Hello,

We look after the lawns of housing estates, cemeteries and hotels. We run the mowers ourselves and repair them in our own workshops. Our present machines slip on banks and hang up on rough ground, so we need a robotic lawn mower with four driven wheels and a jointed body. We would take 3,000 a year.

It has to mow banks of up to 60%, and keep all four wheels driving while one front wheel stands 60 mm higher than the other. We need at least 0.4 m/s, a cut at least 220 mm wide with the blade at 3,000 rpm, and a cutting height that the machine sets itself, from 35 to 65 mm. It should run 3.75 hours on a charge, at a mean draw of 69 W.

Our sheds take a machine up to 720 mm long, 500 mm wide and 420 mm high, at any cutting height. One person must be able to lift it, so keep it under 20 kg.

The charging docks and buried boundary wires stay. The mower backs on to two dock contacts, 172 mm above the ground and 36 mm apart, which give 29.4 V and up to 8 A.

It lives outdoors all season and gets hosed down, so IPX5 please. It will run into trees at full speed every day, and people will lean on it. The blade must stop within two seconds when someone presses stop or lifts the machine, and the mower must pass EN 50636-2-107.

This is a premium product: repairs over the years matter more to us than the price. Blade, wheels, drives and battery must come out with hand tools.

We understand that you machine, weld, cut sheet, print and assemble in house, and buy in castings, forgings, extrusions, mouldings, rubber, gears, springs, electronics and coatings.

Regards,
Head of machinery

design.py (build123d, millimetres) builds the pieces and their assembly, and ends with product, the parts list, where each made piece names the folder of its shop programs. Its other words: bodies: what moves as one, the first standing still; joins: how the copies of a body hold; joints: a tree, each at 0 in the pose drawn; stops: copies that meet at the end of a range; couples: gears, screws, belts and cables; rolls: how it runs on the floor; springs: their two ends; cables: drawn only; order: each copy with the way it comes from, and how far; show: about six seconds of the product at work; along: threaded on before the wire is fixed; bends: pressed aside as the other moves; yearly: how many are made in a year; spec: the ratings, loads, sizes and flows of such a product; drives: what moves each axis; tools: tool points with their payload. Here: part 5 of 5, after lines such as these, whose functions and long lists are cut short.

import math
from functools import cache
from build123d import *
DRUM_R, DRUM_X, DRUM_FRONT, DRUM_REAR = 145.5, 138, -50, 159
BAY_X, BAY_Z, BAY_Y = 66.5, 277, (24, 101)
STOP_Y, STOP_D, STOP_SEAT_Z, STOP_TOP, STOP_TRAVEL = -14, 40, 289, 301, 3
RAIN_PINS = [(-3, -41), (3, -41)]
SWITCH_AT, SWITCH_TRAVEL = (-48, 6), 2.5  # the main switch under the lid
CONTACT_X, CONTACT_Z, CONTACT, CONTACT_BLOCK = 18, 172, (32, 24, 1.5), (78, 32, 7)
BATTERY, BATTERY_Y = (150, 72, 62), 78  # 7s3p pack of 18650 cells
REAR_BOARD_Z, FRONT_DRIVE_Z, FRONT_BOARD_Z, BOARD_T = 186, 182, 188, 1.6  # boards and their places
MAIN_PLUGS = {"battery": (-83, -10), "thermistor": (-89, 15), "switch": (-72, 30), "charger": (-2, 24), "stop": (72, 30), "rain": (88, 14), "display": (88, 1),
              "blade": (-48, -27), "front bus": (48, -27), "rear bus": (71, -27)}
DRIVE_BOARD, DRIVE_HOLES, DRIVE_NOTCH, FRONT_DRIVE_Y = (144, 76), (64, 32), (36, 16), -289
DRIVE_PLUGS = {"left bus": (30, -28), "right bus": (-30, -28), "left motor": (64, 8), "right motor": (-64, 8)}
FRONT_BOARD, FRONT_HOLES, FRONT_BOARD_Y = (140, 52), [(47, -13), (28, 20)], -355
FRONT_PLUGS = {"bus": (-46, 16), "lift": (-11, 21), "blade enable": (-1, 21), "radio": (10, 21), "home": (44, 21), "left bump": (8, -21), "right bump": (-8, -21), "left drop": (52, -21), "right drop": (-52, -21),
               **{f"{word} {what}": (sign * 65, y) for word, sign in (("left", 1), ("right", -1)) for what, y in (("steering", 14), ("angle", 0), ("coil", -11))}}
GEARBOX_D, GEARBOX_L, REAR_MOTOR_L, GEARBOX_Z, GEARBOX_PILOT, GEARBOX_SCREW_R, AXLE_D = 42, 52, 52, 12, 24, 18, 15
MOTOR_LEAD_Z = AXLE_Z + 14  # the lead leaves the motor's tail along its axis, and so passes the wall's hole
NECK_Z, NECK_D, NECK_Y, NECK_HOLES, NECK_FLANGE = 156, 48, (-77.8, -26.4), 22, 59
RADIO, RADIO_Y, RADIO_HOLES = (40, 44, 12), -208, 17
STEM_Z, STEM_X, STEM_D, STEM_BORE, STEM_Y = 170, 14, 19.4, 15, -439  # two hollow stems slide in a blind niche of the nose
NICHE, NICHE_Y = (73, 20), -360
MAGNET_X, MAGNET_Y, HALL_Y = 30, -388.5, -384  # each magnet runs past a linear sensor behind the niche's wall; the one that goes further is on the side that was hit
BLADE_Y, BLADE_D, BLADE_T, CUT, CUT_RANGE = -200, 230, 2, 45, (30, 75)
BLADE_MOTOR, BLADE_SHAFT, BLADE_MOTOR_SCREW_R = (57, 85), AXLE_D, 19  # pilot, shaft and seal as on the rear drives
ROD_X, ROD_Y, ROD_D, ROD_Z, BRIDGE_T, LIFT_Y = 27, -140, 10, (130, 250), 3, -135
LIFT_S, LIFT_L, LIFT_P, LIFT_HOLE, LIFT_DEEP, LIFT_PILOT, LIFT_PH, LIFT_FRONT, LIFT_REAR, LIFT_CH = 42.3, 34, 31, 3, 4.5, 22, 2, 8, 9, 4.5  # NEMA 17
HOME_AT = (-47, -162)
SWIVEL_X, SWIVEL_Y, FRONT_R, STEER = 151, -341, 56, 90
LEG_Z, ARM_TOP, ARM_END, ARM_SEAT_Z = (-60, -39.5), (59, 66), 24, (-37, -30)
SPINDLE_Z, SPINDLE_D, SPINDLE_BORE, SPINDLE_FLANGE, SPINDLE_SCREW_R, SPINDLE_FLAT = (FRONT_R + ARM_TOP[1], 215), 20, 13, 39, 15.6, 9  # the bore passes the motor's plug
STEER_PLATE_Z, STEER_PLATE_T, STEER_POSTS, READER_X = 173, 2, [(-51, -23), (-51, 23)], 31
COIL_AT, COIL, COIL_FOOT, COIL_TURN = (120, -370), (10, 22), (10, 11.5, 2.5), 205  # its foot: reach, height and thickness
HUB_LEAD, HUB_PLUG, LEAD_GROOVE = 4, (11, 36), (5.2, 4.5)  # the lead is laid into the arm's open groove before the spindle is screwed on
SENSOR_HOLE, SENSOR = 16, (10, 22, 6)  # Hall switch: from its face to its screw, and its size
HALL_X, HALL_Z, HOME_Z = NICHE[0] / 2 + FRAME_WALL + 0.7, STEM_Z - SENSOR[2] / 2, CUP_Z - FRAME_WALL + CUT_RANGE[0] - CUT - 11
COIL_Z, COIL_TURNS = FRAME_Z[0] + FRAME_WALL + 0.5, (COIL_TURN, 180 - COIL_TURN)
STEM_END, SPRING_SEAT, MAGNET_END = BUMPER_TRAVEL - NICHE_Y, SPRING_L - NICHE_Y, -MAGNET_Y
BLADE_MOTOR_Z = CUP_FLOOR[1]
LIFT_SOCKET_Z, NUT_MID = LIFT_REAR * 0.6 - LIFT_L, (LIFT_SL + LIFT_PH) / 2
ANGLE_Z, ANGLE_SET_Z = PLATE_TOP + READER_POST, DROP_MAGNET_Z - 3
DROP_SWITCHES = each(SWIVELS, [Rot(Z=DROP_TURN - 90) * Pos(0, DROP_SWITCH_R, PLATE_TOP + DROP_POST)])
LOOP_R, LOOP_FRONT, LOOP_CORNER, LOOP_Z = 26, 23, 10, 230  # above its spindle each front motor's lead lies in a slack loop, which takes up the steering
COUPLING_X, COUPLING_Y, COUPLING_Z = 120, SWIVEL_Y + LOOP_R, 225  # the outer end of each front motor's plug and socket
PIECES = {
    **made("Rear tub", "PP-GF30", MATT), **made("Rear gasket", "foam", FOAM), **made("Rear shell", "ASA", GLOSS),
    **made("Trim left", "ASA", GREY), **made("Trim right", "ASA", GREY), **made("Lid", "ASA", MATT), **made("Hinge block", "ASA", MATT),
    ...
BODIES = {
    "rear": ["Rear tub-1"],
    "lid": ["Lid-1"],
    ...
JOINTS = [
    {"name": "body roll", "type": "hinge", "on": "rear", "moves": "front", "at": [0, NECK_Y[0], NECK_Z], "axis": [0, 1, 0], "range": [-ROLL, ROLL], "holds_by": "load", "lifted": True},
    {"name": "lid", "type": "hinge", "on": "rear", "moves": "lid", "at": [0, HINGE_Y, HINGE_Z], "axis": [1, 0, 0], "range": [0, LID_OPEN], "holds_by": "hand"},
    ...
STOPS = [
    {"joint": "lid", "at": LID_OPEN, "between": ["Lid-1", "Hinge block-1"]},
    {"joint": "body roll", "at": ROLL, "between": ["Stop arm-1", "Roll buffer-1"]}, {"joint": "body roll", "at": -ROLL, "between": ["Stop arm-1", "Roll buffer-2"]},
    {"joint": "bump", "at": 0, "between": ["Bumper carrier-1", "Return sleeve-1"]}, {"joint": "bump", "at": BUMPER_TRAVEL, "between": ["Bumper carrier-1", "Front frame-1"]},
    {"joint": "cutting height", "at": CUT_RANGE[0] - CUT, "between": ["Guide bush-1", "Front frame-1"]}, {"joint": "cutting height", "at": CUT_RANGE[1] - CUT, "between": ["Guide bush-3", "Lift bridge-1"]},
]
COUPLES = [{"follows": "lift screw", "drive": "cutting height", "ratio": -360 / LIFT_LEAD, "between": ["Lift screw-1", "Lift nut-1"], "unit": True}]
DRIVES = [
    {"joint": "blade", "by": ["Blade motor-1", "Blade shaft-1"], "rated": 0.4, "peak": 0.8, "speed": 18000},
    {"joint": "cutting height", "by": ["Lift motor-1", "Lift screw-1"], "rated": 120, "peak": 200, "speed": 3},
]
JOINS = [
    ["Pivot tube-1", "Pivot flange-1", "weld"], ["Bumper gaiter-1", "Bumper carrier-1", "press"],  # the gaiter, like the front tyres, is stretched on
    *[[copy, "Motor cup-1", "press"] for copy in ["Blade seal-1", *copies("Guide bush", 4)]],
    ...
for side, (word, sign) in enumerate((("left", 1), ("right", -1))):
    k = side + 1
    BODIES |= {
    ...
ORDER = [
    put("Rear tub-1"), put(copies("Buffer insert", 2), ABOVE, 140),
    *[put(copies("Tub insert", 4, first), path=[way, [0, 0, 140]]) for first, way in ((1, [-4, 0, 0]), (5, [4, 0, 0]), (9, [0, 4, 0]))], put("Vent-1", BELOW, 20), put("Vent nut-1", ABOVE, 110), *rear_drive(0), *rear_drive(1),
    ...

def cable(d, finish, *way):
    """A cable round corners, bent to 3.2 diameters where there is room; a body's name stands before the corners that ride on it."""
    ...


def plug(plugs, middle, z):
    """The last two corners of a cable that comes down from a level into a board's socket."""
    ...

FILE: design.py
MAIN, FRONT_END = plug(MAIN_PLUGS, BATTERY_Y, REAR_BOARD_Z), plug(FRONT_PLUGS, FRONT_BOARD_Y, FRONT_BOARD_Z)
REAR_BRIDGES, FRONT_BRIDGES = plug(DRIVE_PLUGS, 0, REAR_BOARD_Z), plug(DRIVE_PLUGS, FRONT_DRIVE_Y, FRONT_DRIVE_Z)
POWER, SIGNAL = "black rubber", "grey plastic"
PACK_Y, THERMISTOR_Y = (BATTERY_Y + MAIN_PLUGS[name][1] for name in ("battery", "thermistor"))
LEG_X, LIFT_LEAD_Z, GROOVE_Z = SWIVEL_X + LEG_Z[0] + 11, ROD_Z[1] + BRIDGE_T - LIFT_SOCKET_Z, SPINDLE_Z[0] - HUB_LEAD / 2 - 0.3
BUS_D, BUS_X, BUS_Z = 7, 3.7, 234  # each bend of these cables begins above its plug
LEAD_LOOP = [(0, 0, LOOP_Z), (LOOP_R, 0, LOOP_Z), (LOOP_R, LOOP_R, LOOP_Z), (-LOOP_R, LOOP_R, LOOP_Z), (-LOOP_R, -LOOP_FRONT, COUPLING_Z), (LOOP_CORNER, -LOOP_FRONT, COUPLING_Z),
             (LOOP_R, 0, COUPLING_Z), (LOOP_R, LOOP_R, COUPLING_Z)]
CABLES = [
    cable(6, "red plastic", "rear", (-BATTERY[0] / 2, PACK_Y, 140), (-123, PACK_Y, 140), (-123, PACK_Y, BUS_Z), *MAIN("battery", BUS_Z)),
    cable(2, SIGNAL, "rear", (-BATTERY[0] / 2, THERMISTOR_Y, 150), (-104, THERMISTOR_Y, 150), (-104, THERMISTOR_Y, 206), *MAIN("thermistor", 206)),
    cable(4, "red plastic", "rear", (*SWITCH_AT, BAY_Z - 33), (*SWITCH_AT, 228), (-66, 40, 228), *MAIN("switch", 228)),
    cable(4, SIGNAL, "rear", (0, STOP_Y, STOP_SEAT_Z - 30), (0, STOP_Y, 245), (40, 62, 245), (55, 84, 222), *MAIN("stop", 222)),
    cable(4, SIGNAL, "rear", (0, 60, 262.6), (0, 60, 240), (14, 70, 212), *MAIN("display", 212)),
    cable(BUS_D, POWER, "rear", *MAIN("rear bus", BUS_Z)[::-1], *REAR_BRIDGES("left bus", BUS_Z)),
    cable(BUS_D, POWER, "rear", *MAIN("front bus", BUS_Z)[::-1], (BUS_X, 30, BUS_Z), (BUS_X, 30, NECK_Z), "front", (BUS_X, -102, NECK_Z), (46, -122, 169), (46, -245, 169), (46, -245, 230), *FRONT_BRIDGES("right bus", 230)),
    cable(BUS_D, POWER, "front", *FRONT_BRIDGES("left bus", 235.6)[::-1], *FRONT_END("bus", 235.6)),
    cable(BUS_D, POWER, "rear", *MAIN("blade", BUS_Z)[::-1], (-BUS_X, 30, BUS_Z), (-BUS_X, 30, NECK_Z), "front", (-BUS_X, -106, NECK_Z), (45, -128, 161), (45, -218, 161), (30, -245, 161), (30, -245, 254),
          "cutter", (6, BLADE_Y, 254), (6, BLADE_Y, BLADE_MOTOR_Z + BLADE_MOTOR[1])),
    cable(3, SIGNAL, "cutter", (0, BLADE_Y - 8, BLADE_MOTOR_Z + BLADE_MOTOR[1]), (0, BLADE_Y - 8, 254), "front", (15, -240, 254), (15, -259, 221), *FRONT_END("blade enable", 221)),
    cable(4, POWER, "front", (0, LIFT_Y - LIFT_S / 2, LIFT_LEAD_Z), (0, -170, LIFT_LEAD_Z), (0, -170, 246), (-14, -238, 246), (-14, -262, 216), *FRONT_END("lift", 216)),
    cable(3, SIGNAL, "cutter", (-14, RADIO_Y + RADIO[1] / 2, 320), (-14, -175, 320), (-14, -175, 256), "front", (-22, -226, 256), (-22, -256, 211), *FRONT_END("radio", 211)),
    cable(2, SIGNAL, "front", (HOME_AT[0], HOME_AT[1] - 4, HOME_Z + 3), (HOME_AT[0], -243, HOME_Z + 3), (HOME_AT[0], -243, 206), (44, -298, 206), *FRONT_END("home", 206)),
]
for (word, s), switch in zip((("left", 1), ("right", -1)), DROP_SWITCHES):
    x, y, z = (switch * Pos(0, 5, SENSOR[2])).position
    CABLES += [
        cable(3, POWER, "rear", (s * (CONTACT_X + 18), 153, CONTACT_Z), (s * 47, 153, CONTACT_Z), (s * 47, 119.5, CONTACT_Z), (s * 47, 119.5, 214), *MAIN("charger", 214, 2 * s)),
        cable(1.5, SIGNAL, "rear", (s * RAIN_PINS[1][0], RAIN_PINS[1][1], 278), (s * RAIN_PINS[1][0], RAIN_PINS[1][1], 251 - s), *MAIN("rain", 251 - s, s)),
        cable(5, POWER, "rear", (s * (DRUM_X + GEARBOX_Z - GEARBOX_L - REAR_MOTOR_L), 0, MOTOR_LEAD_Z), (s * 13, -1, MOTOR_LEAD_Z), (s * 13, 32, MOTOR_LEAD_Z), (s * 13, 32, 216), *REAR_BRIDGES(f"{word} motor", 222)),
        cable(HUB_LEAD, POWER, f"{word} swivel", (s * LEG_X, SWIVEL_Y + s * 8, FRONT_R + 13.3), (s * LEG_X, SWIVEL_Y + s * 8, FRONT_R + 33), (s * (LEG_X - 5.5), SWIVEL_Y, FRONT_R + 45),
              (s * (LEG_X - 5.5), SWIVEL_Y, GROOVE_Z), (s * (SWIVEL_X + 4.4), SWIVEL_Y, GROOVE_Z), (s * (SWIVEL_X + 4.4), SWIVEL_Y, 150), (s * SWIVEL_X, SWIVEL_Y, 185),
              "front", *[(s * (SWIVEL_X + u), SWIVEL_Y + v, level) for u, v, level in LEAD_LOOP], (s * 72, COUPLING_Y, COUPLING_Z), *FRONT_BRIDGES(f"{word} motor", COUPLING_Z)),
        cable(3.5, POWER, "front", (s * 78, SWIVEL_Y, STEER_PLATE_Z - 0.3), (s * 78, SWIVEL_Y, 180), (s * 90, SWIVEL_Y, 196), (s * 90, SWIVEL_Y, 212), *FRONT_END(f"{word} steering", 212)),
        cable(2, SIGNAL, "front", (s * 179, SWIVEL_Y + 6, ANGLE_Z + 2), (s * 179, SWIVEL_Y + 15, ANGLE_Z + 2), (s * 179, SWIVEL_Y + 15, 220), *FRONT_END(f"{word} angle", 220)),
        cable(2, SIGNAL, "front", (x, y, z), (x, y, z + 8), (s * 100, -352, 210), (s * 60, -361, 210), *FRONT_END(f"{word} drop", 210)),
        *[cable(1, SIGNAL, "front", (s * (COIL_AT[0] + 2 * k), COIL_AT[1] - 3, COIL_Z + COIL[1]), (s * (COIL_AT[0] + 2 * k), COIL_AT[1] - 3, 194 + k), (s * 96, -357, 204 + k), (s * 76, -357, 204 + k),
                *FRONT_END(f"{word} coil", 204 + k, y=-k)) for k in (-1, 1)],
        cable(2, SIGNAL, "front", (s * (HALL_X + 4), HALL_Y, HALL_Z + SENSOR[2]), (s * (HALL_X + 4), HALL_Y, 206), *FRONT_END(f"{word} bump", 206)),
    ]

product = {
    "name": "Articulated 4WD robotic lawn mower",
    "yearly": 3000,
    "pieces": PIECES,
    "bodies": BODIES,
    "joins": JOINS,
    "joints": JOINTS,
    "couples": COUPLES,
    "drives": DRIVES,
    "stops": STOPS,
    "springs": [{"copy": f"Bumper spring-{k}", "from": ["front", [x, NICHE_Y, STEM_Z]], "to": ["bumper", [x, -SPRING_SEAT, STEM_Z]]} for k, x in ((1, STEM_X), (2, -STEM_X))],
    # The bellows' upper cuff is bonded to the turret like its lower one, and stretches with it
    "bends": [["Bellows-1", "Turret-1"], ["Bumper gaiter-1", "Front frame-1"]],
    "rolls": {"along": [0, -1, 0], "wheels": [[f"{word} {end} wheel", f"{end.title()} tyre-{k}"] for end in ("rear", "front") for k, word in ((1, "left"), (2, "right"))]},
    "tools": [{"on": "Blade-1", "at": [0, BLADE_Y, CUT], "payload_kg": 0}],
    # Rails: 25.9 V from the battery on 4 mm2, fused at 30 A on the main board; charging contacts 29.4 V 8 A through a relay, a shunt and two diodes, with the pack's thermistor on its own plug.
    #   Logic, fused at 2 A: through the main switch under the lid to every board, where a step-down converter gives 5 V 1.5 A and a regulator 3.3 V 0.3 A, and to the contactor's coil.
    #   Motors, 28.6 A peak: through the contactor to three branches, each on two Mini-Fit contacts (16 A) and two cores of 0.75 mm2 each way:
    #   blade 12 A peak, fused at 15 A; rear bus 7.6 A peak and front bus 9 A peak, fused at 10 A. The buses also carry the logic rail, CAN and the RUN line.
    # Rear gear motors, 1.9 A and 3.8 A peak, and front gear motors, 1 A and 2 A peak: a three-phase bridge each on a drive board, with their Hall encoders in the same cable.
    #   When the motors' rail is dead, a relay beside each bridge shorts the windings, which brake the wheel.
    # Blade motor, 6 A and 12 A peak: its own driver, fed and commanded by the main board through the neck and the loop above the cup.
    #   It brakes unless the front board sends 8 mA through its enable input, by a two-core lead in a loop of its own.
    # Steering motors, 0.5 A and 1.5 A peak, with encoders: an H-bridge each on the front board. Lift stepper, 1 A a phase: two more H-bridges there.
    # Angle readers, boundary coils, bump sensors, home and drop switches, radio: inputs of the front board. Touchscreen, rain electrodes and the accelerometer that senses tilt: main board.
    # RUN holds the contactor and latches itself through one contact of the stop button; the other contact tells the controller. The button, either drop switch or the controller
    #   breaks the latch, and only a new start pulse sets it. The open contactor lays a resistor across the motors' rail, which stops the blade within two seconds.
    # CUT, a second latch on the front board, feeds the blade's enable input. Either front wheel hanging breaks it at any tilt: nothing mutes this, and no start pulse sets it until both wheels are back.
    #   On a steep bank a front wheel can hang out though it still runs on the ground, and the mower drives on with its blade stopped: while the accelerometer reads a tilt of 18 to 33 degrees
    #   in any direction, the front controller keeps the drop switches from breaking RUN, by a pulse every 10 ms. A controller that hangs or resets cannot do so.
    "cables": CABLES,
    "order": ORDER,
    "show": [{"move": {"cutting height": 30, "blade": 720}, "seconds": 1}, {"move": {"roll": 300, "cutting height": -15, "blade": 2520}, "seconds": 2},
             {"move": {"left swivel.turn": 60, "right swivel.turn": 45, "body roll": 12, "blade": 3600}, "seconds": 1.2},
             {"move": {"left swivel.turn": -45, "right swivel.turn": -60, "body roll": -12, "blade": 4680}, "seconds": 1.2},
             {"move": {"left swivel.turn": 0, "right swivel.turn": 0, "body roll": 0, "cutting height": 0, "roll": 450, "blade": 5400}, "seconds": 1},
             {"move": {"stop": STOP_TRAVEL, "lid": 80}, "seconds": 0.8}],
    "spec": {"size": [464, 635, 330], "grams": 17500, "volts": 25.9, "watts": 69, "ip": 55, "run_hours": 3.75, "use": "vehicle, outdoor, wet", "rpm": 3000},
}
